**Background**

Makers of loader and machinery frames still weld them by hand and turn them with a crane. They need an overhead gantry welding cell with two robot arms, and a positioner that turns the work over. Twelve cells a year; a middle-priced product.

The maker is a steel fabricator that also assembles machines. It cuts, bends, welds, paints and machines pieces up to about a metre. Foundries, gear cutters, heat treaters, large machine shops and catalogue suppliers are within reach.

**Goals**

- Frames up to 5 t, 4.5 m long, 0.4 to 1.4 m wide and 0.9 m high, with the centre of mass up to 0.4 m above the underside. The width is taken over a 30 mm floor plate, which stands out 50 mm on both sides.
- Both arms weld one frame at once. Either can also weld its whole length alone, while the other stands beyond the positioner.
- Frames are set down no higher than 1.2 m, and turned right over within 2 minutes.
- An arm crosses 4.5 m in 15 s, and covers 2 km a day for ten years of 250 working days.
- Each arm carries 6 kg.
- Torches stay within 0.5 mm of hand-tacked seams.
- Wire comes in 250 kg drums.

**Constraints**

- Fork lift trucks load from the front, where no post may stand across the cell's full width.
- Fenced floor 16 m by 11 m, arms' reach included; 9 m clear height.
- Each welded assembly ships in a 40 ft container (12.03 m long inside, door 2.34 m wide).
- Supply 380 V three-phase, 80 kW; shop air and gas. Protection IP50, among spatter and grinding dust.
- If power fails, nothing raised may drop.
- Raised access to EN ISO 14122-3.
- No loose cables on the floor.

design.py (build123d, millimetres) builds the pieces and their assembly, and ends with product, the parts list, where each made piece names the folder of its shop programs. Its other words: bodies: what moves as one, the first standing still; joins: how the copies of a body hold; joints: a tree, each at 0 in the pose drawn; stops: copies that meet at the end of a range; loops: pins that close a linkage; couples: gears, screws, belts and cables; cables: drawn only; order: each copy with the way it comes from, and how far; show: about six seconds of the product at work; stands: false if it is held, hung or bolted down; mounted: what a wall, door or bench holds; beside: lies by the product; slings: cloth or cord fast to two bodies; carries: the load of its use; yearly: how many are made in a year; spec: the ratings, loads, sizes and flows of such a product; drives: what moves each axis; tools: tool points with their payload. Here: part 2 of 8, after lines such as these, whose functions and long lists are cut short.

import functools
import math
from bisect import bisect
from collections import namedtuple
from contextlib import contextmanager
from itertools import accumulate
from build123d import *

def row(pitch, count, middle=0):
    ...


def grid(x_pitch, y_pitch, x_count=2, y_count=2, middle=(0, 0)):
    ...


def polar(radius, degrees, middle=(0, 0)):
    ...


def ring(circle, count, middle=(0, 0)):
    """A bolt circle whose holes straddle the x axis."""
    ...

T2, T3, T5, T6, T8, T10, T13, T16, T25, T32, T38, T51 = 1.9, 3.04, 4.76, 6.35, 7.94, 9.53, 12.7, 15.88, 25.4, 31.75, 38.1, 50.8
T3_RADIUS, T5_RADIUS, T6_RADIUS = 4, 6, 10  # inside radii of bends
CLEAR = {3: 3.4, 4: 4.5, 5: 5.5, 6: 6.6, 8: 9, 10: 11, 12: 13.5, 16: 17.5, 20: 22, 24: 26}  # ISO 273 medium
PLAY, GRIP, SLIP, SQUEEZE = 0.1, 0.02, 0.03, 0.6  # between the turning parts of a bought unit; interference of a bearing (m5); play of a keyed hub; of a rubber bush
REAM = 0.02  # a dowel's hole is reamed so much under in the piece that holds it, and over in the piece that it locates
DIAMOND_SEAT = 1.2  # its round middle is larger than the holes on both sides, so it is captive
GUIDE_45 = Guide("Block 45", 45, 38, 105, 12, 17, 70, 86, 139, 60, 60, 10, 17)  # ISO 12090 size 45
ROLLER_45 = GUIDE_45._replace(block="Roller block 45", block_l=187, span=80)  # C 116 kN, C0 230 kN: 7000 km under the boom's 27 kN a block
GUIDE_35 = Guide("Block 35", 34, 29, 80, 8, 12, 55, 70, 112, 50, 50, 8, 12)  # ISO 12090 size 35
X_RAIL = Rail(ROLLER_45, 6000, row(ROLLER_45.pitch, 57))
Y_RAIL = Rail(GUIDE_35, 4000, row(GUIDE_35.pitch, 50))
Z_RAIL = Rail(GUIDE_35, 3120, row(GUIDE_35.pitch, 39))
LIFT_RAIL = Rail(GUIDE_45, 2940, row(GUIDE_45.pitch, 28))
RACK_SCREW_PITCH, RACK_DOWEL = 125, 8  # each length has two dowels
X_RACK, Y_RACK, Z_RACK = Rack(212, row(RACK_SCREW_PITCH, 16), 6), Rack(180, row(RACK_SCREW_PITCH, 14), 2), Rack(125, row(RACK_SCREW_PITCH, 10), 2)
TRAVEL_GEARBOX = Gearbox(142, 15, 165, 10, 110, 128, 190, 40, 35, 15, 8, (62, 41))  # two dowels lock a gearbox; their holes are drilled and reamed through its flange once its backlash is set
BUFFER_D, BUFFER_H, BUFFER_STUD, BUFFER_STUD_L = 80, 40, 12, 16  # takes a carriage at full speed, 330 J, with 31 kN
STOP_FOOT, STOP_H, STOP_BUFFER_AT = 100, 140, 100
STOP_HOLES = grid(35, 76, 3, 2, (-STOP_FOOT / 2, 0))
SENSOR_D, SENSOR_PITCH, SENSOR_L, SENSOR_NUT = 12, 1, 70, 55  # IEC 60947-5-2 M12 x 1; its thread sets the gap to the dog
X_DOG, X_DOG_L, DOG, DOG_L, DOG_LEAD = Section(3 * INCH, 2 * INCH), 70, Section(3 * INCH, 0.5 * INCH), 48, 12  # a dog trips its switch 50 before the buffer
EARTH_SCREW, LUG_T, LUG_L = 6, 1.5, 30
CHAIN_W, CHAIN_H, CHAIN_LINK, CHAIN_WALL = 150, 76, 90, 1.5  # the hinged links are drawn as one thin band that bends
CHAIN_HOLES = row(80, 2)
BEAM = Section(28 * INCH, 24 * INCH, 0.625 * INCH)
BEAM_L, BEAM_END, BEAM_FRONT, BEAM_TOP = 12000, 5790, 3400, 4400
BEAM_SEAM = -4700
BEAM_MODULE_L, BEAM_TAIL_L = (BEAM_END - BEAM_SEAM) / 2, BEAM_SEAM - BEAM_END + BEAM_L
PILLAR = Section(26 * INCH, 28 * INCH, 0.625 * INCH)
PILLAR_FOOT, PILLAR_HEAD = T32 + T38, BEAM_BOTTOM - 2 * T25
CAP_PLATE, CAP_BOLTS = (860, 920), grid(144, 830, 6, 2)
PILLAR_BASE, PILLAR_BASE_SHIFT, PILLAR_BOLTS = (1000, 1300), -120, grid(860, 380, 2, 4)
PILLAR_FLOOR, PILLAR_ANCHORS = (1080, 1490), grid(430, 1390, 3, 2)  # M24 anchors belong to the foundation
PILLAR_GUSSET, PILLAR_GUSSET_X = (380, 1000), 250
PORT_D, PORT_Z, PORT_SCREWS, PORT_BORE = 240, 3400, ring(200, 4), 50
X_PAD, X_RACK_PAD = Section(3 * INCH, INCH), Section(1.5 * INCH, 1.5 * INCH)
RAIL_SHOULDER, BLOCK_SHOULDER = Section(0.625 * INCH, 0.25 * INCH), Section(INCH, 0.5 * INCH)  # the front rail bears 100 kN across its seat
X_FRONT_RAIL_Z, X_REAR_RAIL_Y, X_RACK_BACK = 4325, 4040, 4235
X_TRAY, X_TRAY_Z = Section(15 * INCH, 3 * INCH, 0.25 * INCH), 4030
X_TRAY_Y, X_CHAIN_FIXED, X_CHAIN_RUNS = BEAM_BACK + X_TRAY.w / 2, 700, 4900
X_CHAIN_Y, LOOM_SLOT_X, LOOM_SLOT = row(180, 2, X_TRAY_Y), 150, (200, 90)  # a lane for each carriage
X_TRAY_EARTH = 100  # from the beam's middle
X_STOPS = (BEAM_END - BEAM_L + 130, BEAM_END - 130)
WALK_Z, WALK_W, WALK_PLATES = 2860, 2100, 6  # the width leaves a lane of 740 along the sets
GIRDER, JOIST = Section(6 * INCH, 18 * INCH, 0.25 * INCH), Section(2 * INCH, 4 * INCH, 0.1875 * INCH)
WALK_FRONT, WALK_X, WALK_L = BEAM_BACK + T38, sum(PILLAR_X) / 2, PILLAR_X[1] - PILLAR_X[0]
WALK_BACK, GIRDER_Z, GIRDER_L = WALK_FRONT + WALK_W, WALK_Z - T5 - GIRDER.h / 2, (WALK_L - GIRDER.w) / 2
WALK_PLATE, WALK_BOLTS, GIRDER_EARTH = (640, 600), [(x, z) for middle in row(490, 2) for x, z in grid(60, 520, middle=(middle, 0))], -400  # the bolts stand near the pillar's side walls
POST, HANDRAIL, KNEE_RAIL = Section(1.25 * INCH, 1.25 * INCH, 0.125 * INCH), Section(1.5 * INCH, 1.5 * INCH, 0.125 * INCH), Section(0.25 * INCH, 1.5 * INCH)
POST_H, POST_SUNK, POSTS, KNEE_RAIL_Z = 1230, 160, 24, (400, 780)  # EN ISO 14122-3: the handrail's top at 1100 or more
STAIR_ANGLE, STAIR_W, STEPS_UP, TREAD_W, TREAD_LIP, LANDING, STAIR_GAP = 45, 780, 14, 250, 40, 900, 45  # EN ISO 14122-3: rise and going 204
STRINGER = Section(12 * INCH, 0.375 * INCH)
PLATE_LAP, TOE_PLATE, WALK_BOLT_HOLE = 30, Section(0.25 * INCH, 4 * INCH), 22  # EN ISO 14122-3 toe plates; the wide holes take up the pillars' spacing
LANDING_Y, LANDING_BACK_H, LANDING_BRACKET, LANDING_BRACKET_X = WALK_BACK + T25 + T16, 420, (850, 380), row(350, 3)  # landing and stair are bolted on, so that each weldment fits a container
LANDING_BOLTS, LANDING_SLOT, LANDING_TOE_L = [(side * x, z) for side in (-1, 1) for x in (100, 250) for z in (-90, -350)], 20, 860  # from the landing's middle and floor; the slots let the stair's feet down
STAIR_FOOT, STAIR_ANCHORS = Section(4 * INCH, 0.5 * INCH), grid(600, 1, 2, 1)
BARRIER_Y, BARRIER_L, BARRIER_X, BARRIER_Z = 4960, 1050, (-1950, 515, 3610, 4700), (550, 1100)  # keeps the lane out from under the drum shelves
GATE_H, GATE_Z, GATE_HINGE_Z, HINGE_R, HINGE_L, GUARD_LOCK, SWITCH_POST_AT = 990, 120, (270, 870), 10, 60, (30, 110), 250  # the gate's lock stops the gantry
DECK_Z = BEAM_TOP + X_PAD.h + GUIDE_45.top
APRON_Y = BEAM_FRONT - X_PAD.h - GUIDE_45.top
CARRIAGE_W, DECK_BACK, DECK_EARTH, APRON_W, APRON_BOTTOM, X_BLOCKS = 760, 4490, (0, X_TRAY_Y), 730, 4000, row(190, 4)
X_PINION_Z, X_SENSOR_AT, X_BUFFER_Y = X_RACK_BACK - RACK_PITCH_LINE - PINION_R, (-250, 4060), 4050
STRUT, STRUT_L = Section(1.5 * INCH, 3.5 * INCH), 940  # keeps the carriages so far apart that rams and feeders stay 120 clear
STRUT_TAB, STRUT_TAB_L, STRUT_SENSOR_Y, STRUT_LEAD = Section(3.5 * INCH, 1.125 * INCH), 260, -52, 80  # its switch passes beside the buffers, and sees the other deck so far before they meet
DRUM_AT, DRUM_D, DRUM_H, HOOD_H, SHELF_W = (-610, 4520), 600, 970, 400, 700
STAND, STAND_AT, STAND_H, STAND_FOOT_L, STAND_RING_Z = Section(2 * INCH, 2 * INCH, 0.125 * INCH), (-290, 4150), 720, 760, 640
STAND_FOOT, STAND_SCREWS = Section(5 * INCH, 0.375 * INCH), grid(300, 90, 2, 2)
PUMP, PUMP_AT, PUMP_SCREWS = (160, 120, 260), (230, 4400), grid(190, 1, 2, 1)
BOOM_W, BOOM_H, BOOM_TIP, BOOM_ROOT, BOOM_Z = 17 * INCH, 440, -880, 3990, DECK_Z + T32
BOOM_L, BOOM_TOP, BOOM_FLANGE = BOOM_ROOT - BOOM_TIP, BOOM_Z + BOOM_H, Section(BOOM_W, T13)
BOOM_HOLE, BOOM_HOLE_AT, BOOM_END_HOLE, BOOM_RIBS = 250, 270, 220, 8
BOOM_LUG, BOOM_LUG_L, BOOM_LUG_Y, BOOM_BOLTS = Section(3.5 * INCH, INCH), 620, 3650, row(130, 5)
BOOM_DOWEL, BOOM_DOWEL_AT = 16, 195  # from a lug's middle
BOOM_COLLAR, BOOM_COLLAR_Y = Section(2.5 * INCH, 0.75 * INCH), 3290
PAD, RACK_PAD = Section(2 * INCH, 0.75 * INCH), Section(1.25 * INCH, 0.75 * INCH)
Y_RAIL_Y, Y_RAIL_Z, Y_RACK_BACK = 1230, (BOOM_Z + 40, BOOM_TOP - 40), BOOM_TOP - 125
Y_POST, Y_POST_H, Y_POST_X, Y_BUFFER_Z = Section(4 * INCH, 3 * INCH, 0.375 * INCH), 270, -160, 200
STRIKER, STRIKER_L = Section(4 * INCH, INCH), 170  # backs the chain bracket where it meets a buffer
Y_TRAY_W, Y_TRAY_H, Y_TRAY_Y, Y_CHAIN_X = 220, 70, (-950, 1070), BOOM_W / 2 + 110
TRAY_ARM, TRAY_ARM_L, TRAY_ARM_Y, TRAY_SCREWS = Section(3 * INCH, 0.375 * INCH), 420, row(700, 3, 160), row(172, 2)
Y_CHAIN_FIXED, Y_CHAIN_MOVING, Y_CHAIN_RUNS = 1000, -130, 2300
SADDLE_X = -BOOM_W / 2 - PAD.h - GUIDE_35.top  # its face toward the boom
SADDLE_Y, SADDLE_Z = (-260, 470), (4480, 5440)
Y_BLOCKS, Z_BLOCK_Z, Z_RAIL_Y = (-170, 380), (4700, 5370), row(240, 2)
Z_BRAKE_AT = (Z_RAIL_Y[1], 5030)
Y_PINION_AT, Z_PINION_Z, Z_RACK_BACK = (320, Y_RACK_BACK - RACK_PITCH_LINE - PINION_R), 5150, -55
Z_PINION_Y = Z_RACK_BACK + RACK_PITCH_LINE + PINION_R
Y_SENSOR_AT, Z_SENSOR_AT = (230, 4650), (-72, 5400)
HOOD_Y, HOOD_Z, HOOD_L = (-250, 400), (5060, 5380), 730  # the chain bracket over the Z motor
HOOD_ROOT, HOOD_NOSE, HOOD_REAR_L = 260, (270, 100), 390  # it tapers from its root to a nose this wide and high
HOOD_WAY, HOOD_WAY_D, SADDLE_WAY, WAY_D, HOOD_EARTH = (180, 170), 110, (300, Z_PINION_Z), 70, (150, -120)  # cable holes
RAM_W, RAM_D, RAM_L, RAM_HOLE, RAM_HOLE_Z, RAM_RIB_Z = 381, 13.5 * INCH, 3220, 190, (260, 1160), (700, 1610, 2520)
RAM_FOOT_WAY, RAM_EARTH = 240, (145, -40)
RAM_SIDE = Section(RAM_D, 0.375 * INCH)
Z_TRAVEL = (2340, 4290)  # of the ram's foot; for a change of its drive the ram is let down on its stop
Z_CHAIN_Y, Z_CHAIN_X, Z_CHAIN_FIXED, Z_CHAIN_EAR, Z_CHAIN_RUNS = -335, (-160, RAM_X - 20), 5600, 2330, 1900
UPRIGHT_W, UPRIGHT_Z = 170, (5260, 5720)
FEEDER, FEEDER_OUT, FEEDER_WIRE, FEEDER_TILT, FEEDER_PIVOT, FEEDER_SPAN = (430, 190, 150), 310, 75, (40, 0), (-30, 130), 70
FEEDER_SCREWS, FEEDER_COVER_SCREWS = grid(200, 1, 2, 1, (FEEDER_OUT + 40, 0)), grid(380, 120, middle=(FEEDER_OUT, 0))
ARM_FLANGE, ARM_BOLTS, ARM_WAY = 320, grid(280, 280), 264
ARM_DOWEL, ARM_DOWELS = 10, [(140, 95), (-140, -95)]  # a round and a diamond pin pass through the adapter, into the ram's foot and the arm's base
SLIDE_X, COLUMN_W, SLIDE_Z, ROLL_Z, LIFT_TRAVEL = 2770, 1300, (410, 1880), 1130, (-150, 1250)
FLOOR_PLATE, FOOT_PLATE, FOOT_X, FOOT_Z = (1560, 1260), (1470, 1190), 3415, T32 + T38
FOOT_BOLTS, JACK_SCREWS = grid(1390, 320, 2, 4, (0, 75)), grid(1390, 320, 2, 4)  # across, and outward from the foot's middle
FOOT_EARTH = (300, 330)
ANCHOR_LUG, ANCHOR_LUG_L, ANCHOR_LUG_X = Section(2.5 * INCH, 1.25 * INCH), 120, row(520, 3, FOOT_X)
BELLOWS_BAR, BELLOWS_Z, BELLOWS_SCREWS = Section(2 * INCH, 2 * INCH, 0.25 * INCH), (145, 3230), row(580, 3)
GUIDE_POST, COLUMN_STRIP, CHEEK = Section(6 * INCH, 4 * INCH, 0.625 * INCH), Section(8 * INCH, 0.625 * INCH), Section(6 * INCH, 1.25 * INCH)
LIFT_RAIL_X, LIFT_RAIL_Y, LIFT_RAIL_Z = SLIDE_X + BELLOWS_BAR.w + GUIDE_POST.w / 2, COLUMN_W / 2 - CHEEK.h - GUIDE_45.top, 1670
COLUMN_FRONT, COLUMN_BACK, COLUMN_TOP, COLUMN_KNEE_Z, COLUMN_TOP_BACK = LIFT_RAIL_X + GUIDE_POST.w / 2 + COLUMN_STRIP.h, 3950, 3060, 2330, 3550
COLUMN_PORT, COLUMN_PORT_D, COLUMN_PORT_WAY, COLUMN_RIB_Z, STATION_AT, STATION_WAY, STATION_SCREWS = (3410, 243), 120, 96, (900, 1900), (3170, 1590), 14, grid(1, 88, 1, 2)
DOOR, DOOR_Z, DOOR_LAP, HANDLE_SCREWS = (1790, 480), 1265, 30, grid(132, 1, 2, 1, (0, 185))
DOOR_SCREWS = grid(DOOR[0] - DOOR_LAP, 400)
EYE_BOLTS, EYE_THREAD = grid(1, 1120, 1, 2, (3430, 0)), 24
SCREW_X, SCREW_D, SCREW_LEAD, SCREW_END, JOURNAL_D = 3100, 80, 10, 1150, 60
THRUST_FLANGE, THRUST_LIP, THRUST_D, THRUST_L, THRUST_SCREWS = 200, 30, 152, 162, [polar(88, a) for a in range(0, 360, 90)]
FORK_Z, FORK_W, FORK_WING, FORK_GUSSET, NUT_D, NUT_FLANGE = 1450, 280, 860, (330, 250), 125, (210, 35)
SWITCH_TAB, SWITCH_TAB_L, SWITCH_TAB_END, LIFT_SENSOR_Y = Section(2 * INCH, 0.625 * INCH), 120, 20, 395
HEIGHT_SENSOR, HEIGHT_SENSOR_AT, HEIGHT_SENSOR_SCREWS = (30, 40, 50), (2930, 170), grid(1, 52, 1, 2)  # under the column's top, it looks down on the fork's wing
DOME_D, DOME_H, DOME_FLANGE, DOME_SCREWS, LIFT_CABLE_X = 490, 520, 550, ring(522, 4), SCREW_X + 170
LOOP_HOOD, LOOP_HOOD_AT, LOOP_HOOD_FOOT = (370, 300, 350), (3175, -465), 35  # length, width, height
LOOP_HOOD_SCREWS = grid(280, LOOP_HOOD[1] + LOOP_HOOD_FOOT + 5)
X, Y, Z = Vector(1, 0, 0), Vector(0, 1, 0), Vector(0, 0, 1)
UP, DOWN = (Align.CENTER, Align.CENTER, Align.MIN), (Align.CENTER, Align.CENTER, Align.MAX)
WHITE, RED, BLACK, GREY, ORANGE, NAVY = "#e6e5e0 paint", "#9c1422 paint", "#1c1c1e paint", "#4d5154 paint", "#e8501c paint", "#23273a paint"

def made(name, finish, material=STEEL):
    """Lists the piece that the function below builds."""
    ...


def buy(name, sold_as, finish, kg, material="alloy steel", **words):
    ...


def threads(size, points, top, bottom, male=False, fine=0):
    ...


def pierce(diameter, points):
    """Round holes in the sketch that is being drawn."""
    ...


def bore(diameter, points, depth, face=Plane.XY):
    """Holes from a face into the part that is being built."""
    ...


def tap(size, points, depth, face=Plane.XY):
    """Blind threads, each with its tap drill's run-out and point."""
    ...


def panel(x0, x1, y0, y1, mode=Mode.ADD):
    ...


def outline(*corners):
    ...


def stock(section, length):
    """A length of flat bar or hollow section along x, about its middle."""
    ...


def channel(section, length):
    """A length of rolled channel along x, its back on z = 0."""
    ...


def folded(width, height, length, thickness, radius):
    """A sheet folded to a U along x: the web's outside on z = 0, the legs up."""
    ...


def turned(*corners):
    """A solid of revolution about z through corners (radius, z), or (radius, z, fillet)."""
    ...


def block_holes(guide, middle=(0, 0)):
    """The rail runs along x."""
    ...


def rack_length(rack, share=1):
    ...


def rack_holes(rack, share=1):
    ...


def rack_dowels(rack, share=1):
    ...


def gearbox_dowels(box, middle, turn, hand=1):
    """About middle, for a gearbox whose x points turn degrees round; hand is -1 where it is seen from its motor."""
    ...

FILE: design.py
@functools.cache
def make_chain(first, second, gap, first_out, second_out):
    """Two runs along -x from the bend's centre, gap apart in z; each end link has a foot on its outer or inner side."""
    r, half = gap / 2, CHAIN_H / 2
    with BuildPart() as chain:
        for inset, width, mode in ((0, CHAIN_W, Mode.ADD), (CHAIN_WALL, CHAIN_W - 2 * CHAIN_WALL, Mode.SUBTRACT)):
            with BuildSketch(Plane.XZ):
                Circle(r + half - inset)
                Circle(r - half + inset, mode=Mode.SUBTRACT)
                panel(-gap, 0, -gap, gap, Mode.SUBTRACT)
                panel(-first, 0, -r - half + inset, -r + half - inset)
                panel(-second, 0, r - half + inset, r + half - inset)
            extrude(amount=width / 2, both=True, mode=mode)
        with BuildSketch(Plane.XZ):  # the openings between the cross bars
            for length, z in ((first, -r), (second, r)):
                if length > 2 * CHAIN_LINK:
                    with Locations(*((-x, z) for x in range(CHAIN_LINK // 2, int(length) - CHAIN_LINK, CHAIN_LINK))):
                        Rectangle(CHAIN_LINK / 2, CHAIN_H + 2)
            with PolarLocations(r, int(math.pi * r / CHAIN_LINK), -75, 150, endpoint=True):
                Rectangle(CHAIN_H + 8, CHAIN_LINK / 2)
        extrude(amount=CHAIN_W / 2 - 14, both=True, mode=Mode.SUBTRACT)
        for length, z, way in ((first, -r, -1 if first_out else 1), (second, r, 1 if second_out else -1)):
            with Locations((-length, 0, z + way * (half - CHAIN_WALL / 2))):
                Box(60, CHAIN_W, CHAIN_WALL)
                with Locations(*((-15, y, 0) for y in CHAIN_HOLES)):
                    Cylinder(CLEAR[6] / 2, CHAIN_WALL, mode=Mode.SUBTRACT)
    return chain.part


@functools.cache
def make_buffer():
    with BuildPart() as buffer:
        Cylinder(BUFFER_D / 2, BUFFER_H, align=UP)
        fillet(buffer.edges().sort_by(Axis.Z)[-1], 5)
        Cylinder(BUFFER_STUD / 2, BUFFER_STUD_L, align=DOWN)
    return buffer.part


@functools.cache
def make_limit_switch():
    with BuildPart() as switch:
        Cylinder(SENSOR_D / 2, SENSOR_L, align=UP)
        with BuildSketch(Plane.XY.offset(SENSOR_NUT)):  # lock nut
            RegularPolygon(8.5, 6, major_radius=False)
        extrude(amount=4)
    return switch.part


@functools.cache
def make_bush(hole, way, wall):
    """Lines a cable's hole, which squeezes it; its flange lies on z = 0."""
    r, rim = (hole + SQUEEZE) / 2, hole / 2 + 1 + round(hole / 25)
    return turned((way / 2, -wall), (r - SQUEEZE, -wall), (r, 1 - wall), (r, 0), (rim, 0), (rim, 2), (way / 2, 2))


@functools.cache
def make_earth_lug():
    """Its eye lies on z = 0, its barrel points along +x."""
    with BuildPart() as lug:
        with BuildSketch():
            Circle(6)
            panel(0, LUG_L / 2, -3.5, 3.5)
            pierce(CLEAR[EARTH_SCREW], [(0, 0)])
        extrude(amount=LUG_T)
        with Locations((LUG_L, 0, 4)):
            Cylinder(4, 0.6 * LUG_L, rotation=(0, -90, 0), align=UP)
    return lug.part


buy("Buffer", f"cellular polyurethane crane buffer {BUFFER_D} x {BUFFER_H} on a steel plate, M{BUFFER_STUD} stud", "#b3202a plastic", 0.25, "polyurethane", threads=threads(BUFFER_STUD, [(0, 0)], 0, -BUFFER_STUD_L, True))
buy("Limit switch", "inductive limit switch M12 x 1, 24 V, NC, senses 4 mm", "nickel", 0.04, "brass", threads=threads(SENSOR_D, [(0, 0)], 0, SENSOR_NUT, True, SENSOR_PITCH))
buy("Earth lug", "serrated cable lug 10 mm2 for M6", "bright steel", 0.006, "copper")


@made("Stop foot", RED)
def make_stop_foot():
    """The buffer stands over its edge x = 0."""
    with BuildPart() as foot:
        with BuildSketch():
            panel(-STOP_FOOT, 0, -STOP_FOOT / 2, STOP_FOOT / 2)
            pierce(CLEAR[8], STOP_HOLES)
        extrude(amount=T16 / 2, both=True)
    return foot.part


@made("Stop web", RED)
def make_stop_web():
    with BuildPart() as web:
        with BuildSketch():
            outline((0, T16), (-STOP_FOOT, T16), (-STOP_FOOT, 2 * T16), (-BUFFER_H, STOP_H), (0, STOP_H))
        extrude(amount=T51 / 2, both=True)
        tap(BUFFER_STUD, [(STOP_BUFFER_AT, 0)], BUFFER_STUD_L + 4, Plane.YZ)
    return web.part


@made("X dog", WHITE)
def make_x_dog():
    return stock(X_DOG, X_DOG_L)


@made("Dog", RED)
def make_dog():
    return stock(DOG, DOG_L)


# ================================================================ pillars and beam
@made("Pillar floor plate", BLACK)
def make_pillar_floor_plate():
    with BuildPart() as plate:
        with BuildSketch():
            RectangleRounded(*PILLAR_FLOOR, 20)
            pierce(24, PILLAR_BOLTS)
            pierce(25, PILLAR_ANCHORS)
            pierce(600, [(0, 0)])  # grout opening
        extrude(amount=T32 / 2, both=True)
    return plate.part


@made("Pillar base", WHITE)
def make_pillar_base():
    with BuildPart() as plate:
        with BuildSketch():
            RectangleRounded(*PILLAR_BASE, 20)
            pierce(CLEAR[24], PILLAR_BOLTS)
            pierce(500, [(0, -PILLAR_BASE_SHIFT)])
        extrude(amount=T38 / 2, both=True)
    return plate.part


@made("Pillar", WHITE)
def make_pillar():
    """Its x stands upright; +z is the face toward the walkway, -y the face with the cable port."""
    middle = (PILLAR_HEAD + PILLAR_FOOT) / 2
    with BuildPart() as pillar:
        add(stock(PILLAR, PILLAR_HEAD - PILLAR_FOOT))
        bore(16, [(GIRDER_Z - middle + z, x) for x, z in WALK_BOLTS], PILLAR.wall, Plane.XY.offset(PILLAR.h / 2))
        side = Plane(origin=(PORT_Z - middle, -PILLAR.w / 2, 0), x_dir=X, z_dir=-Y)
        bore(6, PORT_SCREWS, PILLAR.wall, side)
        bore(PORT_BORE, [(0, 0)], PILLAR.wall, side)
    return pillar.part


@made("Cable port", BLACK)
def make_cable_port():
    with BuildPart() as port:
        with BuildSketch():
            Circle(PORT_D / 2)
            pierce(CLEAR[6], PORT_SCREWS)
            pierce(PORT_BORE, [(0, 0)])
        extrude(amount=T5 / 2, both=True)
    return port.part


@made("Pillar gusset", WHITE)
def make_pillar_gusset():
    reach, height = PILLAR_GUSSET
    with BuildPart() as gusset:
        with BuildSketch():
            outline((0, 0), (reach, 0), (reach, 40), (40, height), (0, height))
        extrude(amount=T16 / 2, both=True)
    return gusset.part


def joint_plate(hole):
    with BuildPart() as plate:
        with BuildSketch():
            RectangleRounded(*CAP_PLATE, 15)
            pierce(hole, CAP_BOLTS)
            pierce(400, [(0, 0)])
        extrude(amount=T25 / 2, both=True)
    return plate.part


@made("Pillar cap", WHITE)
def make_pillar_cap():
    return joint_plate(20)


@made("Beam foot", WHITE)
def make_beam_foot():
    return joint_plate(CLEAR[20])


@made("Beam module", WHITE)
def make_beam_module():
    with BuildPart() as beam:
        add(stock(BEAM, BEAM_MODULE_L))
        bore(8, [(BEAM_MODULE_L / 2 - BEAM_END + X_STOPS[1] - x, y) for x, y in STOP_HOLES], BEAM.wall, Plane.XY.offset(BEAM.h / 2))
    return beam.part


@made("Beam tail", WHITE)
def make_beam_tail():
    with BuildPart() as beam:
        add(stock(BEAM, BEAM_TAIL_L))
        bore(8, [(X_STOPS[0] - BEAM_SEAM + BEAM_TAIL_L / 2 + x, y) for x, y in STOP_HOLES], BEAM.wall, Plane.XY.offset(BEAM.h / 2))
    return beam.part


@made("Beam diaphragm", WHITE)
def make_beam_diaphragm():
    with BuildPart() as plate:
        with BuildSketch():
            RectangleRounded(BEAM.w - 2 * BEAM.wall, BEAM.h - 2 * BEAM.wall, 2 * BEAM.wall)
            pierce(250, [(0, 0)])
        extrude(amount=T13 / 2, both=True)
    return plate.part


def seat(section, length, size, places, dowels=()):
    """A drawn flat, tapped through for a rail or a rack; a rack's dowel holes are reamed once it is set."""
    with BuildPart() as pad:
        add(stock(section, length))
        bore(size, [(x, 0) for x in places], section.h, Plane.XY.offset(section.h / 2))
        if dowels:
            bore(RACK_DOWEL - REAM, [(x, 0) for x in dowels], section.h, Plane.XY.offset(section.h / 2))
    return pad.part


@made("X rail pad", WHITE)
def make_x_rail_pad():
    return seat(X_PAD, X_RAIL.length, GUIDE_45.screw, X_RAIL.holes)


@made("Rail shoulder", WHITE)
def make_rail_shoulder():
    return stock(RAIL_SHOULDER, X_RAIL.length)


@made("X rack pad", WHITE)
def make_x_rack_pad():
    return seat(X_RACK_PAD, rack_length(X_RACK, 0.5), 8, rack_holes(X_RACK, 0.5), rack_dowels(X_RACK, 0.5))


@made("X chain tray", WHITE)
def make_x_chain_tray():
    with BuildPart() as tray:
        add(channel(X_TRAY, BEAM_L / 2))
        bore(6, [(X_CHAIN_FIXED - 15 - BEAM_L / 4, X_CHAIN_Y[1] - X_TRAY_Y + y) for y in CHAIN_HOLES], X_TRAY.wall, Plane.XY.offset(X_TRAY.wall))
        bore(EARTH_SCREW, [(X_TRAY_EARTH - BEAM_L / 4, 0)], X_TRAY.wall, Plane.XY.offset(X_TRAY.wall))
    return tray.part


# ================================================================ walkway and stair
@made("Walkway flange", WHITE)
def make_walkway_flange():
    with BuildPart() as plate:
        with BuildSketch():
            RectangleRounded(*WALK_PLATE, 15)
            pierce(WALK_BOLT_HOLE, WALK_BOLTS)
        extrude(amount=T38 / 2, both=True)
    return plate.part


@made("Outrigger", WHITE)
def make_outrigger():
    return stock(GIRDER, WALK_W)


@made("Walkway girder", WHITE)
def make_walkway_girder():
    with BuildPart() as girder:
        add(stock(GIRDER, GIRDER_L))
        bore(EARTH_SCREW, [(GIRDER_EARTH, 0)], GIRDER.wall, Plane.XY.offset(GIRDER.h / 2))
    return girder.part


GIRDER_Y = (WALK_FRONT + 90 + GIRDER.w / 2, WALK_BACK - GIRDER.w / 2)
JOIST_L, DECK_L = GIRDER_Y[1] - GIRDER_Y[0] - GIRDER.w, WALK_L - GIRDER.w - 2 * POST.w
POST_X, POST_Y = row(DECK_L / POSTS, POSTS, WALK_X), row(JOIST_L - POST.h, 2, sum(GIRDER_Y) / 2)
LATCH_X, GATE_AT = POST_X[-3], (POST_X[-1], POST_Y[1] - POST.h / 2 - HINGE_R)
GATE_W, LANDING_W = GATE_AT[0] - LATCH_X + GUARD_LOCK[0] / 2, STAIR_W + 2 * STRINGER.h + 2 * STAIR_GAP


@made("Joist", WHITE)
def make_joist():
    return stock(JOIST, JOIST_L)


@made("Walkway plate", "#9aa0a8 paint")
def make_walkway_plate():
    """It lies on both girders and three joists; the posts pass through it. Its paint is gritted, as the treads' and the landing's."""
    with BuildPart() as plate:
        with BuildSketch():
            Rectangle(DECK_L / WALK_PLATES, JOIST_L + 2 * PLATE_LAP)
            with Locations(*grid(DECK_L / POSTS, JOIST_L - POST.h, POSTS // WALK_PLATES, 2)):
                RectangleRounded(POST.w + 2, POST.h + 2, 5, mode=Mode.SUBTRACT)
        extrude(amount=T5 / 2, both=True)
    return plate.part


@made("Railing post", WHITE)
def make_railing_post():
    return stock(POST, POST_H)


RAILING_L = (WALK_L / 2, (WALK_L - LANDING) / 2, JOIST_L - POST.h - HANDRAIL.w, LANDING + 2 * POST.w)  # front, back, end, landing


@made("Front handrail", WHITE)
def make_front_handrail():
    return stock(HANDRAIL, RAILING_L[0])


@made("Back handrail", WHITE)
def make_back_handrail():
    return stock(HANDRAIL, RAILING_L[1])


@made("End handrail", WHITE)
def make_end_handrail():
    return stock(HANDRAIL, RAILING_L[2])


@made("Landing rail", WHITE)
def make_landing_rail():
    return stock(HANDRAIL, RAILING_L[3])


@made("Front knee rail", WHITE)
def make_front_knee_rail():
    return stock(KNEE_RAIL, RAILING_L[0])


@made("Back knee rail", WHITE)
def make_back_knee_rail():
    return stock(KNEE_RAIL, RAILING_L[1])


@made("End knee rail", WHITE)
def make_end_knee_rail():
    return stock(KNEE_RAIL, RAILING_L[2])


TOE_L = (DECK_L / 2, (LATCH_X - GUARD_LOCK[0] / 2 - WALK_X + DECK_L / 2) / 2, JOIST_L - 2 * (POST.h + TOE_PLATE.w))  # front, back, end


@made("Front toe plate", WHITE)
def make_front_toe_plate():
    return stock(TOE_PLATE, TOE_L[0])


@made("Back toe plate", WHITE)
def make_back_toe_plate():
    return stock(TOE_PLATE, TOE_L[1])


@made("End toe plate", WHITE)
def make_end_toe_plate():
    return stock(TOE_PLATE, TOE_L[2])


@made("Landing toe plate", WHITE)
def make_landing_toe_plate():
    return stock(TOE_PLATE, LANDING_TOE_L)


@made("Barrier rail", WHITE)
def make_barrier_rail():
    return stock(HANDRAIL, BARRIER_L)


@made("Switch post", WHITE)
def make_switch_post():
    """A railing post, tapped for the gate's lock or a stop button."""
    with BuildPart() as post:
        add(stock(POST, POST_H))
        bore(4, [(SWITCH_POST_AT + x, 0) for _, x in STATION_SCREWS], POST.wall, Plane.XY.offset(POST.h / 2))
    return post.part


@made("Gate", WHITE)
def make_gate():
    """Its hinges' axis is x = 0."""
    with BuildPart() as gate:
        with BuildSketch() as shape:
            panel(-GATE_W, HINGE_R / 2, 0, GATE_H)
            fillet(shape.vertices(), 15)
            with Locations(*grid(150, 465, 4, 2, (-GATE_W / 2, GATE_H / 2))):
                RectangleRounded(115, 415, 15, mode=Mode.SUBTRACT)
            pierce(14, [(GUARD_LOCK[0] / 2 - GATE_W, POST_H / 2 - POST_SUNK + SWITCH_POST_AT - GATE_Z + y) for _, y in STATION_SCREWS])  # over the lock's screws
        extrude(amount=T6 / 2, both=True)
    return gate.part


def hinge_half(way):
    """A knuckle along z from z = 0, with its weld pad toward +y."""
    with BuildPart() as half:
        with BuildSketch():
            Circle(HINGE_R - 1)
            panel(-HINGE_R / 2, HINGE_R / 2, 0, HINGE_R)
        extrude(amount=way * HINGE_L)
    return half.part


@functools.cache
def make_hinge_pin():
    with BuildPart() as pin:
        add(hinge_half(-1))
        Cylinder(HINGE_R / 2, 0.7 * HINGE_L, align=UP)
    return pin.part


@functools.cache
def make_hinge_socket():
    with BuildPart() as socket:
        add(hinge_half(1))
        Cylinder(HINGE_R / 2 + PLAY, 0.8 * HINGE_L, align=UP, mode=Mode.SUBTRACT)
    return socket.part


@functools.cache
def make_guard_lock():
    with BuildPart() as lock:
        with BuildSketch():
            RectangleRounded(*GUARD_LOCK, 4)
        extrude(amount=2 * HINGE_R)
        with Locations(*((x, y, 2 * HINGE_R) for x, y in STATION_SCREWS)):
            CounterBoreHole(CLEAR[4] / 2, 4, 8)
    return lock.part


for name in ("Hinge pin", "Hinge socket"):
    buy(name, "pair of weld-on spring hinges 18 x 120, right- and left-hand, to shut a 15 kg gate, steel", WHITE, 0.12, "steel")  # the springs inside are not drawn
buy("Guard lock", "coded gate switch with holding magnet 500 N, 24 V, two channels", "black plastic", 0.25, "steel")

@made("Landing pad", WHITE)
def make_landing_pad():
    """About the landing's middle and floor; it also caps the outrigger."""
    with BuildPart() as pad:
        with BuildSketch():
            panel(-LANDING / 2, (LANDING + GIRDER.w) / 2, -T5 - GIRDER.h, -T5)
            pierce(16, LANDING_BOLTS)
        extrude(amount=T25 / 2, both=True)
    return pad.part


@made("Landing back", WHITE)
def make_landing_back():
    with BuildPart() as back:
        with BuildSketch():
            panel(-LANDING / 2, LANDING / 2, -LANDING_BACK_H, 0)
            with Locations(*LANDING_BOLTS):
                SlotCenterToCenter(LANDING_SLOT, CLEAR[16], rotation=90, mode=Mode.SUBTRACT)
        extrude(amount=T16 / 2, both=True)
    return back.part


@made("Landing bracket", WHITE)
def make_landing_bracket():
    reach, depth = LANDING_BRACKET
    with BuildPart() as bracket:
        with BuildSketch():
            outline((15, 0), (reach, 0), (reach, -80), (0, -depth), (0, -15))
        extrude(amount=T10 / 2, both=True)
    return bracket.part


@made("Stair foot", WHITE)
def make_stair_foot():
    with BuildPart() as foot:
        add(stock(STAIR_FOOT, STAIR_W))
        bore(CLEAR[16], STAIR_ANCHORS, STAIR_FOOT.h, Plane.XY.offset(STAIR_FOOT.h / 2))
    return foot.part


@made("Landing", WHITE)
def make_landing():
    return folded(LANDING, 200, LANDING_W, T6, T6_RADIUS)


STRINGER_TOP = WALK_Z - 100  # of its middle line, at the landing
STRINGER_L = STRINGER_TOP / math.sin(math.radians(STAIR_ANGLE))
STAIR_RAIL_L = STRINGER_L - 200


@made("Stringer", WHITE)
def make_stringer():
    """Cut level at its foot (-x) and plumb at its head."""
    foot, head = STRINGER.w / 2 / math.tan(math.radians(STAIR_ANGLE)), STRINGER.w / 2 * math.tan(math.radians(STAIR_ANGLE))
    with BuildPart() as stringer:
        with BuildSketch():
            outline((foot, -STRINGER.w / 2), (STRINGER_L - head, -STRINGER.w / 2), (STRINGER_L + head, STRINGER.w / 2), (-foot, STRINGER.w / 2))
        extrude(amount=STRINGER.h / 2, both=True)
    return stringer.part


@made("Tread", "#9aa0a8 paint")
def make_tread():
    return folded(TREAD_W, TREAD_LIP, STAIR_W, T3, T3_RADIUS)


@made("Stair rail", WHITE)
def make_stair_rail():
    return stock(HANDRAIL, STAIR_RAIL_L)


@functools.cache
def make_cabinet(size):
    """A sheet case on a plinth, with its front panel toward -y."""
    with BuildPart() as case:
        Box(size[0] - 30, size[1] - 30, 60, align=UP)
        with BuildSketch(Plane.XY.offset(60)):
            RectangleRounded(size[0], size[1], 15)
        extrude(amount=size[2] - 60)
        with BuildSketch(Plane.XZ.offset(size[1] / 2)):  # louvres
            with Locations(*grid(1, 30, 1, 8, (0, 250))):
                Rectangle(size[0] - 100, 12)
        extrude(amount=-6, mode=Mode.SUBTRACT)
        with BuildSketch(Plane.XZ.offset(size[1] / 2)):  # knobs
            with Locations(*grid(100, 1, 2, 1, (0, size[2] - 150))):
                Circle(22)
        extrude(amount=20)
    return case.part


buy("Control cabinet", "robot control cabinet 380 V 160 A with fused isolator, servo drives, breakers, contactors, fuses, earth bar, 24 V supply, lift level monitor, air valves and filter fan", "#eeeeee paint", 180, "steel")
buy("Welder", "MIG/MAG power source 380 V 31 kVA, 500 A", "#b01828 paint", 110, "steel")
buy("Cooler", "torch water cooler 380 V 0.6 kW with fan", "#1b2147 paint", 45, "steel")


# ================================================================ X carriage
BOOM_BOLT_X = BOOM_W / 2 + BOOM_LUG.w / 2 + 8
BOOM_DOWELS = [(side * BOOM_BOLT_X, BOOM_LUG_Y - side * BOOM_DOWEL_AT) for side in (-1, 1)]
STAND_FOOT_X = STAND_AT[0] + 60 - STAND_FOOT_L / 2
SHELF_END = DRUM_AT[0] - SHELF_W / 2 - 40
STRUT_SENSOR_X, STRUT_TAB_Y = CARRIAGE_W / 2 + STRUT_L + 2 * BUFFER_H + STRUT_LEAD, (STRUT.w - STRUT_TAB.w) / 2


@made("Carriage deck", RED)
def make_carriage_deck():
    with BuildPart() as deck:
        with BuildSketch() as shape:
            panel(-CARRIAGE_W / 2, CARRIAGE_W / 2, APRON_Y - T32 - 15, DECK_BACK)
            panel(SHELF_END, DRUM_AT[0] + SHELF_W / 2, X_BUFFER_Y - 70, DRUM_AT[1] + SHELF_W / 2)  # shelf for the wire drum
            fillet(shape.vertices(), 15)
            pierce(DRUM_D - 200, [DRUM_AT])
            for x in X_BLOCKS:
                pierce(CLEAR[10], block_holes(ROLLER_45, (x, X_REAR_RAIL_Y)))
            pierce(20, [(side * BOOM_BOLT_X, BOOM_LUG_Y + y) for side in (-1, 1) for y in BOOM_BOLTS])
            pierce(BOOM_DOWEL - REAM, BOOM_DOWELS)
            pierce(10, [(STAND_FOOT_X + x, STAND_AT[1] + y) for x, y in STAND_SCREWS])
            pierce(8, [(PUMP_AT[0] + x, PUMP_AT[1] + y) for x, y in PUMP_SCREWS])
            pierce(EARTH_SCREW, [DECK_EARTH])
            for lane, way in zip(X_CHAIN_Y, (1, -1)):
                pierce(6, [(15 * way, lane + y) for y in CHAIN_HOLES])
                with Locations((LOOM_SLOT_X * way, lane)):  # the loom comes up here; its edge strip is left off
                    SlotOverall(*LOOM_SLOT, mode=Mode.SUBTRACT)
        extrude(amount=T32 / 2, both=True)
        tap(BUFFER_STUD, [(X_BUFFER_Y, 0)], BUFFER_STUD_L + 4, Plane((SHELF_END, 0, 0), Y, -X))
    return deck.part


@made("Carriage apron", RED)
def make_carriage_apron():
    with BuildPart() as apron:
        with BuildSketch() as shape:
            panel(-APRON_W / 2, APRON_W / 2, APRON_BOTTOM, DECK_Z)
            fillet(shape.vertices().group_by(Axis.Y)[0], 15)
            for x in X_BLOCKS:
                pierce(CLEAR[10], block_holes(ROLLER_45, (x, X_FRONT_RAIL_Z)))
            pierce(TRAVEL_GEARBOX.pilot + 2, [(0, X_PINION_Z)])  # the gearbox shifts here to set the backlash
            pierce(TRAVEL_GEARBOX.screw, ring(TRAVEL_GEARBOX.circle, 4, (0, X_PINION_Z)))
            pierce(TRAVEL_GEARBOX.dowel - REAM, gearbox_dowels(TRAVEL_GEARBOX, (0, X_PINION_Z), 90, -1))
            pierce(SENSOR_D, [X_SENSOR_AT])
        extrude(amount=T32 / 2, both=True)
    return apron.part


@made("Block shoulder", RED)
def make_block_shoulder():
    return stock(BLOCK_SHOULDER, APRON_W)


@made("Buffer strut", RED)
def make_buffer_strut():
    with BuildPart() as strut:
        add(stock(STRUT, STRUT_L))
        tap(BUFFER_STUD, [(0, 0)], BUFFER_STUD_L + 4, Plane.YZ.offset(STRUT_L / 2))
    return strut.part


@made("Strut tab", RED)
def make_strut_tab():
    with BuildPart() as tab:
        add(stock(STRUT_TAB, STRUT_TAB_L))
        bore(SENSOR_D, [(STRUT_TAB_L / 2 - SWITCH_TAB_END, STRUT_SENSOR_Y - STRUT_TAB_Y)], STRUT_TAB.h, Plane.XY.offset(STRUT_TAB.h / 2))
    return tab.part


@made("Stand foot", WHITE)
def make_stand_foot():
    with BuildPart() as foot:
        add(stock(STAND_FOOT, STAND_FOOT_L))
        bore(CLEAR[10], STAND_SCREWS, STAND_FOOT.h, Plane.XY.offset(STAND_FOOT.h / 2))
    return foot.part


@made("Stand post", WHITE)
def make_stand_post():
    return stock(STAND, STAND_H)


BRACE_RISE = 600
BRACE_L = BRACE_RISE * math.sqrt(2)


@made("Stand brace", WHITE)
def make_stand_brace():
    with BuildPart() as brace:
        add(stock(STAND, BRACE_L + 2 * STAND.w))
        for end in (-1, 1):  # both ends mitred at 45 degrees
            split(bisect_by=Plane(origin=(end * BRACE_L / 2, 0, 0), z_dir=(-end, 1, 0)))
    return brace.part


@made("Drum ring", "zinc steel")
def make_drum_ring():
    reach = (STAND_AT[0] + STAND.w / 2 - DRUM_AT[0], STAND_AT[1] + STAND.w / 2 - DRUM_AT[1])
    with BuildPart() as hoop:
        with BuildSketch():
            Circle(DRUM_D / 2 + 25)
            panel(reach[0] - STAND.w, reach[0], reach[1], 0)
            pierce(DRUM_D + 4, [(0, 0)])
        extrude(amount=T13 / 2, both=True)
    return hoop.part


@functools.cache
def make_wire_drum():
    r = DRUM_D / 2
    return turned((0, 0), (r, 0), (r, 25), (r - 4, 30), (r - 4, DRUM_H - 30), (r, DRUM_H - 25), (r, DRUM_H), (r - 10, DRUM_H), (r - 10, 700), (160, 700), (160, 20), (0, 20))


@functools.cache
def make_drum_hood():
    r = DRUM_D / 2
    return turned((r, -20), (r + 4, -20), (r + 4, 8), (30, HOOD_H), (30, HOOD_H + 30), (10, HOOD_H + 30), (10, HOOD_H - 5), (26, HOOD_H - 5), (r - 10, 12), (r - 10, 0), (r, 0))


@functools.cache
def make_grease_pump():
    # Its 4 mm lines to the blocks and pinions are left off
    with BuildPart() as pump:
        with BuildSketch():
            RectangleRounded(PUMP[0] + 60, PUMP[1] - 40, 10)
            pierce(CLEAR[8], PUMP_SCREWS)
        extrude(amount=8)
        Box(PUMP[0], PUMP[1] - 20, 100, align=UP)
        Cylinder(PUMP[1] / 2 - 15, PUMP[2], align=UP)
    return pump.part


buy("Wire drum", "drum of welding wire 1.2 mm, 250 kg", "#c58f5e paint", 262, "fibreboard")
buy("Drum hood", "pay-off cone for a 600 drum", "#cfc6c8 plastic", 2, "PC")
buy("Grease pump", "central lubrication pump 24 V 30 W, 2 litres", "dark grey paint", 4, "aluminium")


# ================================================================ boom
@made("Boom flange", RED)
def make_boom_flange():
    return stock(BOOM_FLANGE, BOOM_L)


@made("Boom web", RED)
def make_boom_web():  # a side is welded from two halves, as the laser's table is 3 m long
    """The boom's end is at x = 0."""
    with BuildPart() as web:
        with BuildSketch():
            panel(0, BOOM_L / 2, T13 - BOOM_H / 2, BOOM_H / 2 - T13)
            pierce(BOOM_HOLE - 30, [(BOOM_HOLE_AT, -15)])
        extrude(amount=T10 / 2, both=True)
    return web.part


@made("Boom diaphragm", RED)
def make_boom_diaphragm():
    with BuildPart() as plate:
        with BuildSketch():
            Rectangle(BOOM_W - 2 * T10, BOOM_H - 2 * T13)
            pierce(BOOM_END_HOLE, [(0, 0)])
        extrude(amount=T8 / 2, both=True)
    return plate.part


@made("Boom lug", RED)
def make_boom_lug():
    with BuildPart() as lug:
        add(stock(BOOM_LUG, BOOM_LUG_L))
        bore(CLEAR[20], [(x, 8) for x in BOOM_BOLTS], BOOM_LUG.h, Plane.XY.offset(BOOM_LUG.h / 2))
        bore(BOOM_DOWEL + REAM, [(BOOM_DOWEL_AT, 8)], BOOM_LUG.h, Plane.XY.offset(BOOM_LUG.h / 2))
    return lug.part


@made("Boom collar", RED)
def make_boom_collar():
    return stock(BOOM_COLLAR, BOOM_H)


@made("Y rail pad", RED)
def make_y_rail_pad():
    return seat(PAD, Y_RAIL.length, GUIDE_35.screw, Y_RAIL.holes)


Y_RACK_Y = Y_RAIL_Y + 150


@made("Y rack pad", RED)
def make_y_rack_pad():
    return seat(RACK_PAD, rack_length(Y_RACK), 8, rack_holes(Y_RACK), rack_dowels(Y_RACK))


@made("Y stop post", RED)
def make_y_stop_post():
    with BuildPart() as post:
        add(stock(Y_POST, Y_POST_H))
        bore(BUFFER_STUD, [(Y_BUFFER_Z - Y_POST_H / 2, 0)], Y_POST.wall, Plane.XY.offset(Y_POST.h / 2))
    return post.part


@made("Y stop cap", RED)
def make_y_stop_cap():
    with BuildPart() as cap:
        with BuildSketch():
            RectangleRounded(Y_POST.w + 16, Y_POST.h + 16, 12)
            pierce(14, [(0, 0)])  # vent
        extrude(amount=T10 / 2, both=True)
    return cap.part


@made("Tray arm", RED)
def make_tray_arm():
    with BuildPart() as arm:
        add(stock(TRAY_ARM, TRAY_ARM_L))
        bore(6, [(TRAY_ARM_L / 2 - Y_TRAY_W / 2 + x, 0) for x in TRAY_SCREWS], TRAY_ARM.h, Plane.XY.offset(TRAY_ARM.h / 2))
    return arm.part


@made("Y chain tray", "#a9aaa8 paint")
def make_y_chain_tray():
    middle = sum(Y_TRAY_Y) / 2
    with BuildPart() as tray:
        add(folded(Y_TRAY_W, Y_TRAY_H, Y_TRAY_Y[1] - Y_TRAY_Y[0], T6, T6_RADIUS))
        bore(CLEAR[6], [(y - middle, x) for y in TRAY_ARM_Y for x in TRAY_SCREWS], T6, Plane.XY.offset(T6))
        bore(6, [(Y_CHAIN_FIXED + 15 - middle, x) for x in CHAIN_HOLES], T6, Plane.XY.offset(T6))
    return tray.part


# ================================================================ saddle
@made("Saddle", "#a9aaa8 paint")
def make_saddle():
    """Drawn in y from the ram's middle and in z from the floor."""
    with BuildPart() as saddle:
        with BuildSketch() as shape:
            panel(*SADDLE_Y, *SADDLE_Z)
            fillet(shape.vertices(), 15)
            for middle in [(y, z) for y in Y_BLOCKS for z in Y_RAIL_Z] + [(y, z) for y in Z_RAIL_Y for z in Z_BLOCK_Z] + [Z_BRAKE_AT]:
                pierce(CLEAR[8], block_holes(GUIDE_35, middle))
            for middle, turn, hand in ((Y_PINION_AT, 90, 1), ((Z_PINION_Y, Z_PINION_Z), 180, -1)):
                pierce(TRAVEL_GEARBOX.dowel - REAM, gearbox_dowels(TRAVEL_GEARBOX, middle, turn, hand))
                pierce(TRAVEL_GEARBOX.pilot + 2, [middle])
                pierce(TRAVEL_GEARBOX.screw, ring(TRAVEL_GEARBOX.circle, 4, middle))
            pierce(SENSOR_D, [Y_SENSOR_AT, Z_SENSOR_AT])
            pierce(WAY_D, [SADDLE_WAY])  # cable way to the Y motor and switch
        extrude(amount=T32 / 2, both=True)
    return saddle.part


def chain_bracket(hand):
    """Roofs the Z motor and tows the Y chain; its web is on top, +x points away from the saddle."""
    width, height, nose, rear = HOOD_Y[1] - HOOD_Y[0], HOOD_Z[1] - HOOD_Z[0], HOOD_L / 2, HOOD_REAR_L - HOOD_L / 2
    with BuildPart() as bracket:
        add(folded(width, height, HOOD_L, T6, T6_RADIUS))
        with BuildSketch(Plane.XZ):
            outline((nose, HOOD_NOSE[1]), (nose, height), (HOOD_ROOT - nose, height))
        extrude(amount=width, both=True, mode=Mode.SUBTRACT)
        with BuildSketch():
            outline(*((x, -hand * y) for x, y in ((nose, HOOD_NOSE[0] - width / 2), (nose, width), (rear, width), (rear, width / 2 - 3 * T6_RADIUS))))
        extrude(amount=height, mode=Mode.SUBTRACT)
        middle = (SADDLE_X + HOOD_L / 2, sum(HOOD_Y) / 2)
        bore(6, [(Y_CHAIN_X + x - middle[0], -hand * (Y_CHAIN_MOVING + 15 - middle[1])) for x in CHAIN_HOLES], T6, Plane.XY.offset(T6))
        bore(EARTH_SCREW, [(HOOD_EARTH[0] - middle[0], -hand * (HOOD_EARTH[1] - middle[1]))], T6, Plane.XY.offset(T6))
        bore(HOOD_WAY_D, [(HOOD_WAY[0] - middle[0], -hand * (HOOD_WAY[1] - middle[1]))], T6, Plane.XY.offset(T6))
    return bracket.part


@made("Chain bracket right", RED)
def make_chain_bracket_right():
    return chain_bracket(1)


@made("Chain bracket left", RED)
def make_chain_bracket_left():
    return chain_bracket(-1)


@made("Striker", RED)
def make_striker():
    return stock(STRIKER, STRIKER_L)


@made("Chain upright", RED)
def make_chain_upright():
    with BuildPart() as upright:
        with BuildSketch():
            panel(HOOD_Y[0] - UPRIGHT_W, HOOD_Y[0], *UPRIGHT_Z)
            pierce(6, [(Z_CHAIN_Y + y, Z_CHAIN_FIXED - 15) for y in CHAIN_HOLES])
        extrude(amount=T13 / 2, both=True)
    return upright.part


# ================================================================ ram
RAM_MIDDLE = T25 + RAM_L / 2  # above its foot
Z_STOPS = (SADDLE_Z[0] - Z_TRAVEL[1] - BUFFER_H, SADDLE_Z[1] - Z_TRAVEL[0] + BUFFER_H)  # above its foot


@made("Ram guide side", RED)
def make_ram_guide_side():
    with BuildPart() as side:
        add(stock(RAM_SIDE, RAM_L))
        bore(8, [(z + way * x - RAM_MIDDLE, y) for z, way in zip(Z_STOPS, (1, -1)) for x, y in STOP_HOLES], RAM_SIDE.h, Plane.XY.offset(RAM_SIDE.h / 2))
    return side.part


@made("Ram side", RED)
def make_ram_side():
    return stock(RAM_SIDE, RAM_L)


def feeder_screws(tilt):
    """The feeder arm's two screws on the ram's face: across from its middle, and up from its foot."""
    return [FEEDER_PIVOT, polar(FEEDER_SPAN, 180 + tilt, FEEDER_PIVOT)]


@made("Ram face", RED)
def make_ram_face():  # front and back are welded from two halves each
    """The ram's end is at y = 0."""
    with BuildPart() as face:
        with BuildSketch():
            panel(RAM_SIDE.h - RAM_W / 2, RAM_W / 2 - RAM_SIDE.h, 0, RAM_L / 2)
            pierce(RAM_HOLE, [(0, z) for z in RAM_HOLE_Z])
            pierce(8, sorted({(x, z - T25) for tilt in FEEDER_TILT for x, z in feeder_screws(tilt)}))
        extrude(amount=T8 / 2, both=True)
    return face.part


@made("Ram diaphragm", RED)
def make_ram_diaphragm():
    with BuildPart() as plate:
        with BuildSketch():
            Rectangle(RAM_W - 2 * RAM_SIDE.h, RAM_D - 2 * T8)
            pierce(RAM_HOLE + 30, [(0, 0)])
        extrude(amount=T8 / 2, both=True)
    return plate.part


@made("Ram foot", RED)
def make_ram_foot():
    with BuildPart() as foot:
        with BuildSketch():
            Rectangle(RAM_W, RAM_D)
            pierce(16, ARM_BOLTS)
            pierce(ARM_DOWEL + REAM, [(x, -y) for x, y in ARM_DOWELS])
            pierce(EARTH_SCREW, [(RAM_EARTH[0], hand * RAM_EARTH[1]) for hand in (-1, 1)])
            pierce(RAM_FOOT_WAY, [(0, 0)])
        extrude(amount=T25 / 2, both=True)
    return foot.part


@made("Z rail pad", RED)
def make_z_rail_pad():
    return seat(PAD, Z_RAIL.length, GUIDE_35.screw, Z_RAIL.holes)


@made("Z rack pad", RED)
def make_z_rack_pad():
    return seat(RACK_PAD, rack_length(Z_RACK), 8, rack_holes(Z_RACK), rack_dowels(Z_RACK))


@made("Chain ear", RED)
def make_chain_ear():
    with BuildPart() as ear:
        with BuildSketch():
            panel(Z_CHAIN_Y - UPRIGHT_W / 2, -RAM_D / 2, -50, 70)
            pierce(6, [(Z_CHAIN_Y + y, -15) for y in CHAIN_HOLES])
        extrude(amount=T13 / 2, both=True)
    return ear.part


@made("Arm adapter", NAVY)
def make_arm_adapter():
    with BuildPart() as adapter:
        with BuildSketch():
            RectangleRounded(ARM_FLANGE + 20, ARM_FLANGE + 20, 30)
            pierce(ARM_WAY, [(0, 0)])
            pierce(CLEAR[16], ARM_BOLTS)
            pierce(ARM_DOWEL - REAM, ARM_DOWELS[:1])
            pierce(DIAMOND_SEAT * ARM_DOWEL - REAM, ARM_DOWELS[1:])
        extrude(amount=T51 / 2, both=True)
    return adapter.part


@made("Feeder arm", BLACK)
def make_feeder_arm():
    with BuildPart() as arm:
        with BuildSketch():
            with Locations((FEEDER_OUT / 2 + 80, 0)):
                RectangleRounded(FEEDER_OUT + 220, 70, 15)
            pierce(CLEAR[8], [(0, 0), (FEEDER_SPAN, 0)] + FEEDER_SCREWS)
        extrude(amount=T10 / 2, both=True)
    return arm.part


@functools.cache
def make_feeder():
    """Four-roll feeder: its back on z = 0, the wire runs along +x."""
    length, depth, height = FEEDER
    with BuildPart() as feeder:
        with BuildSketch():
            with Locations((FEEDER_OUT, 0)):
                RectangleRounded(length, height, 15)
        extrude(amount=depth - 40)
        with Locations(*((x, y, depth - 40) for x, y in grid(90, 62, 2, 2, (FEEDER_OUT + 70, 0)))):  # feed rolls
            Cylinder(26, 24, align=UP)
        with Locations((FEEDER_OUT - 100, 0, depth - 40)):  # motor
            Cylinder(48, 36, align=UP)
        with Locations((FEEDER_OUT, 0, FEEDER_WIRE)):  # inlet and Euro torch socket
            Cylinder(22, length + 60, rotation=(0, 90, 0))
        bore(8, FEEDER_SCREWS, 16, Plane.XY.offset(16))
        bore(5, FEEDER_COVER_SCREWS, 14, Plane.XY.offset(depth - 40))
    return feeder.part


@functools.cache
def make_feeder_cover():
    length, depth, height = FEEDER
    with BuildPart() as cover:
        with BuildSketch(Plane.YZ) as profile:
            panel(height / 2, height / 2 + 40, 0, depth + 3)
            panel(height / 2 - 8, height / 2, depth, depth + 3)
            fillet(profile.vertices().sort_by_distance((height / 2 + 40, depth + 3, 0))[0], 20)
        extrude(amount=length / 2 + 10, both=True)
        with BuildSketch(Plane.XY.offset(depth - 40)):  # ears
            with Locations(*((x - FEEDER_OUT, y) for x, y in FEEDER_COVER_SCREWS if y > 0)):
                Rectangle(24, 32)
                Circle(CLEAR[5] / 2, mode=Mode.SUBTRACT)
        extrude(amount=3)
    return cover.part


buy("Wire feeder", "four-roll robot wire feeder 42 V 120 W with gas valve", "#20242e paint", 6.5, "aluminium", threads=threads(8, FEEDER_SCREWS, 0, 16) + threads(5, FEEDER_COVER_SCREWS, FEEDER[1] - 40, FEEDER[1] - 54))
buy("Feeder cover", "spatter cover for a four-roll robot wire feeder", "#1d4f9c paint", 1, "ABS")


# ================================================================ positioner columns
@made("Column floor plate", BLACK)
def make_column_floor_plate():
    with BuildPart() as plate:
        with BuildSketch():
            RectangleRounded(*FLOOR_PLATE, 15)
            pierce(24, FOOT_BOLTS)
            pierce(500, [(0, 0)])  # grout opening
        extrude(amount=T32 / 2, both=True)
    return plate.part


@made("Anchor lug", GREY)
def make_anchor_lug():
    with BuildPart() as lug:
        add(stock(ANCHOR_LUG, ANCHOR_LUG_L))
        Hole(CLEAR[20] / 2)
    return lug.part


@made("Column foot", WHITE)
def make_column_foot():
    with BuildPart() as plate:
        with BuildSketch():
            RectangleRounded(*FOOT_PLATE, 15)
            pierce(CLEAR[24], FOOT_BOLTS)
            pierce(16, JACK_SCREWS)
            pierce(EARTH_SCREW, [(side * FOOT_EARTH[0], FOOT_EARTH[1]) for side in (-1, 1)])
            pierce(500, [(0, 0)])
        extrude(amount=T38 / 2, both=True)
    return plate.part


COLUMN_INSIDE, COLUMN_WALL_TOP = COLUMN_W - 2 * T16, COLUMN_TOP - T51
COLUMN_SLOPE = Vector(COLUMN_TOP_BACK - COLUMN_BACK, 0, COLUMN_WALL_TOP - COLUMN_KNEE_Z)


def column_side(station):
    """Its x stands upright, its y points outward."""
    with BuildPart() as side:
        with BuildSketch():
            outline((FOOT_Z, COLUMN_FRONT), (FOOT_Z, COLUMN_BACK), (COLUMN_KNEE_Z, COLUMN_BACK), (COLUMN_WALL_TOP, COLUMN_TOP_BACK), (COLUMN_WALL_TOP, COLUMN_FRONT))
            pierce(COLUMN_PORT_D, [COLUMN_PORT[::-1]])
            if station:
                pierce(4, [(STATION_AT[1] + z, STATION_AT[0] + x) for x, z in STATION_SCREWS])
                pierce(STATION_WAY, [STATION_AT[::-1]])
        extrude(amount=T16 / 2, both=True)
    return side.part


@made("Column side", WHITE)
def make_column_side():
    return column_side(False)


@made("Column station side", WHITE)
def make_column_station_side():
    return column_side(True)


@made("Column back", WHITE)
def make_column_back():
    with BuildPart() as back:
        with BuildSketch():
            panel(FOOT_Z, COLUMN_KNEE_Z - 6, -COLUMN_INSIDE / 2, COLUMN_INSIDE / 2)
            with Locations((DOOR_Z, 0)):
                RectangleRounded(DOOR[0] - 2 * DOOR_LAP, 2 * (DOOR[1] - DOOR_LAP), 30, mode=Mode.SUBTRACT)
            pierce(6, [(DOOR_Z + x, middle + y) for middle in row(DOOR[1] + 4, 2) for x, y in DOOR_SCREWS])
        extrude(amount=T10 / 2, both=True)
    return back.part


@made("Column shoulder", WHITE)
def make_column_shoulder():
    with BuildPart() as plate:
        with BuildSketch():
            Rectangle(COLUMN_INSIDE, COLUMN_SLOPE.length)
        extrude(amount=T10 / 2, both=True)
    return plate.part


@made("Column rib", WHITE)
def make_column_rib():
    with BuildPart() as rib:
        with BuildSketch():
            panel(-COLUMN_INSIDE / 2, COLUMN_INSIDE / 2, COLUMN_FRONT, COLUMN_BACK - T10)
            with Locations((0, COLUMN_FRONT)):
                RectangleRounded(2 * (LIFT_RAIL_Y - GUIDE_POST.h), 1400, 150, mode=Mode.SUBTRACT)
        extrude(amount=T13 / 2, both=True)
    return rib.part


@made("Column strip", WHITE)
def make_column_strip():
    return stock(COLUMN_STRIP, COLUMN_WALL_TOP - FOOT_Z)


GUIDE_POST_L, GUIDE_POST_Z = BELLOWS_Z[1] - FOOT_Z, (BELLOWS_Z[1] + FOOT_Z) / 2
LIFT_STOPS = (FORK_Z + LIFT_TRAVEL[0] - BUFFER_H, FORK_Z + T38 + LIFT_TRAVEL[1] + BUFFER_H)


@made("Guide post", WHITE)
def make_guide_post():
    """Its x stands upright; the rail lies on +z, the stops on -z."""
    with BuildPart() as post:
        add(stock(GUIDE_POST, GUIDE_POST_L))
        bore(GUIDE_45.screw, [(LIFT_RAIL_Z + x - GUIDE_POST_Z, 0) for x in LIFT_RAIL.holes], GUIDE_POST.wall, Plane.XY.offset(GUIDE_POST.h / 2))
        bore(8, [(z + way * x - GUIDE_POST_Z, y) for z, way in zip(LIFT_STOPS, (1, -1)) for x, y in STOP_HOLES], GUIDE_POST.wall, Plane.XY.offset(GUIDE_POST.wall - GUIDE_POST.h / 2))
    return post.part


@made("Switch tab", WHITE)
def make_switch_tab():
    return seat(SWITCH_TAB, SWITCH_TAB_L, SENSOR_D, [SWITCH_TAB_END - SWITCH_TAB_L / 2])


@made("Bellows bar", WHITE)
def make_bellows_bar():
    with BuildPart() as bar:
        add(stock(BELLOWS_BAR, COLUMN_W))
        for face in (Plane.XY, Plane.XZ):
            bore(6, [(x + 40 * (face == Plane.XY), 0) for x in BELLOWS_SCREWS], BELLOWS_BAR.wall, face.offset(BELLOWS_BAR.h / 2))
    return bar.part

@made("Column roof", WHITE)
def make_column_roof():
    with BuildPart() as roof:
        with BuildSketch():
            panel(-COLUMN_W / 2, COLUMN_W / 2, SLIDE_X, COLUMN_FRONT)
            pierce(DOME_D + 10, [(0, SCREW_X)])
            pierce(CLEAR[6], [(x + 40, SLIDE_X + BELLOWS_BAR.w / 2) for x in BELLOWS_SCREWS])
        extrude(amount=T3 / 2, both=True)
    return roof.part


@made("Column top", WHITE)
def make_column_top():
    """Its x points outward."""
    with BuildPart() as top:
        with BuildSketch():
            panel(COLUMN_FRONT - COLUMN_STRIP.h, COLUMN_TOP_BACK, -COLUMN_W / 2, COLUMN_W / 2)
            with Locations((SCREW_X, 0)):
                Circle(DOME_FLANGE / 2)
            pierce(THRUST_D + 4, [(SCREW_X, 0)])  # the housing shifts here to align the screw
            pierce(EYE_THREAD, EYE_BOLTS)
            pierce(WAY_D, [(LIFT_CABLE_X, 0)])  # cable way to the lift motor
            pierce(220, [LOOP_HOOD_AT])
        extrude(amount=T51 / 2, both=True)
        face = Plane.XY.offset(T51 / 2)
        tap(10, [(SCREW_X + x, y) for x, y in THRUST_SCREWS], 28, face)
        tap(8, [(SCREW_X + x, y) for x, y in DOME_SCREWS], 18, face)
        tap(6, [(LOOP_HOOD_AT[0] + y, LOOP_HOOD_AT[1] + x) for x, y in LOOP_HOOD_SCREWS], 16, face)
        tap(4, [(HEIGHT_SENSOR_AT[0] + x, y - HEIGHT_SENSOR_AT[1]) for x, y in HEIGHT_SENSOR_SCREWS], 10, Plane((0, 0, -T51 / 2), X, -Z))
    return top.part


@made("Column door", WHITE)
def make_column_door():
    with BuildPart() as door:
        with BuildSketch():
            RectangleRounded(*DOOR, 10)
            pierce(CLEAR[6], DOOR_SCREWS + HANDLE_SCREWS)
        extrude(amount=T3 / 2, both=True)
    return door.part


@made("Drive housing", WHITE)
def make_drive_housing():
    """Rolled round the lift drive, with its seam on +y."""
    with BuildPart() as shell:
        with BuildSketch():
            Circle(DOME_D / 2)
            Circle(DOME_D / 2 - T3, mode=Mode.SUBTRACT)
        extrude(amount=DOME_H - T3 - T5)
    return shell.part


@made("Housing lid", WHITE)
def make_housing_lid():
    with BuildPart() as lid:
        with BuildSketch():
            Circle(DOME_D / 2)
            with Locations(*grid(1, 24, 1, 7)):  # vents
                SlotOverall(160, 8, mode=Mode.SUBTRACT)
        extrude(amount=T3 / 2, both=True)
    return lid.part
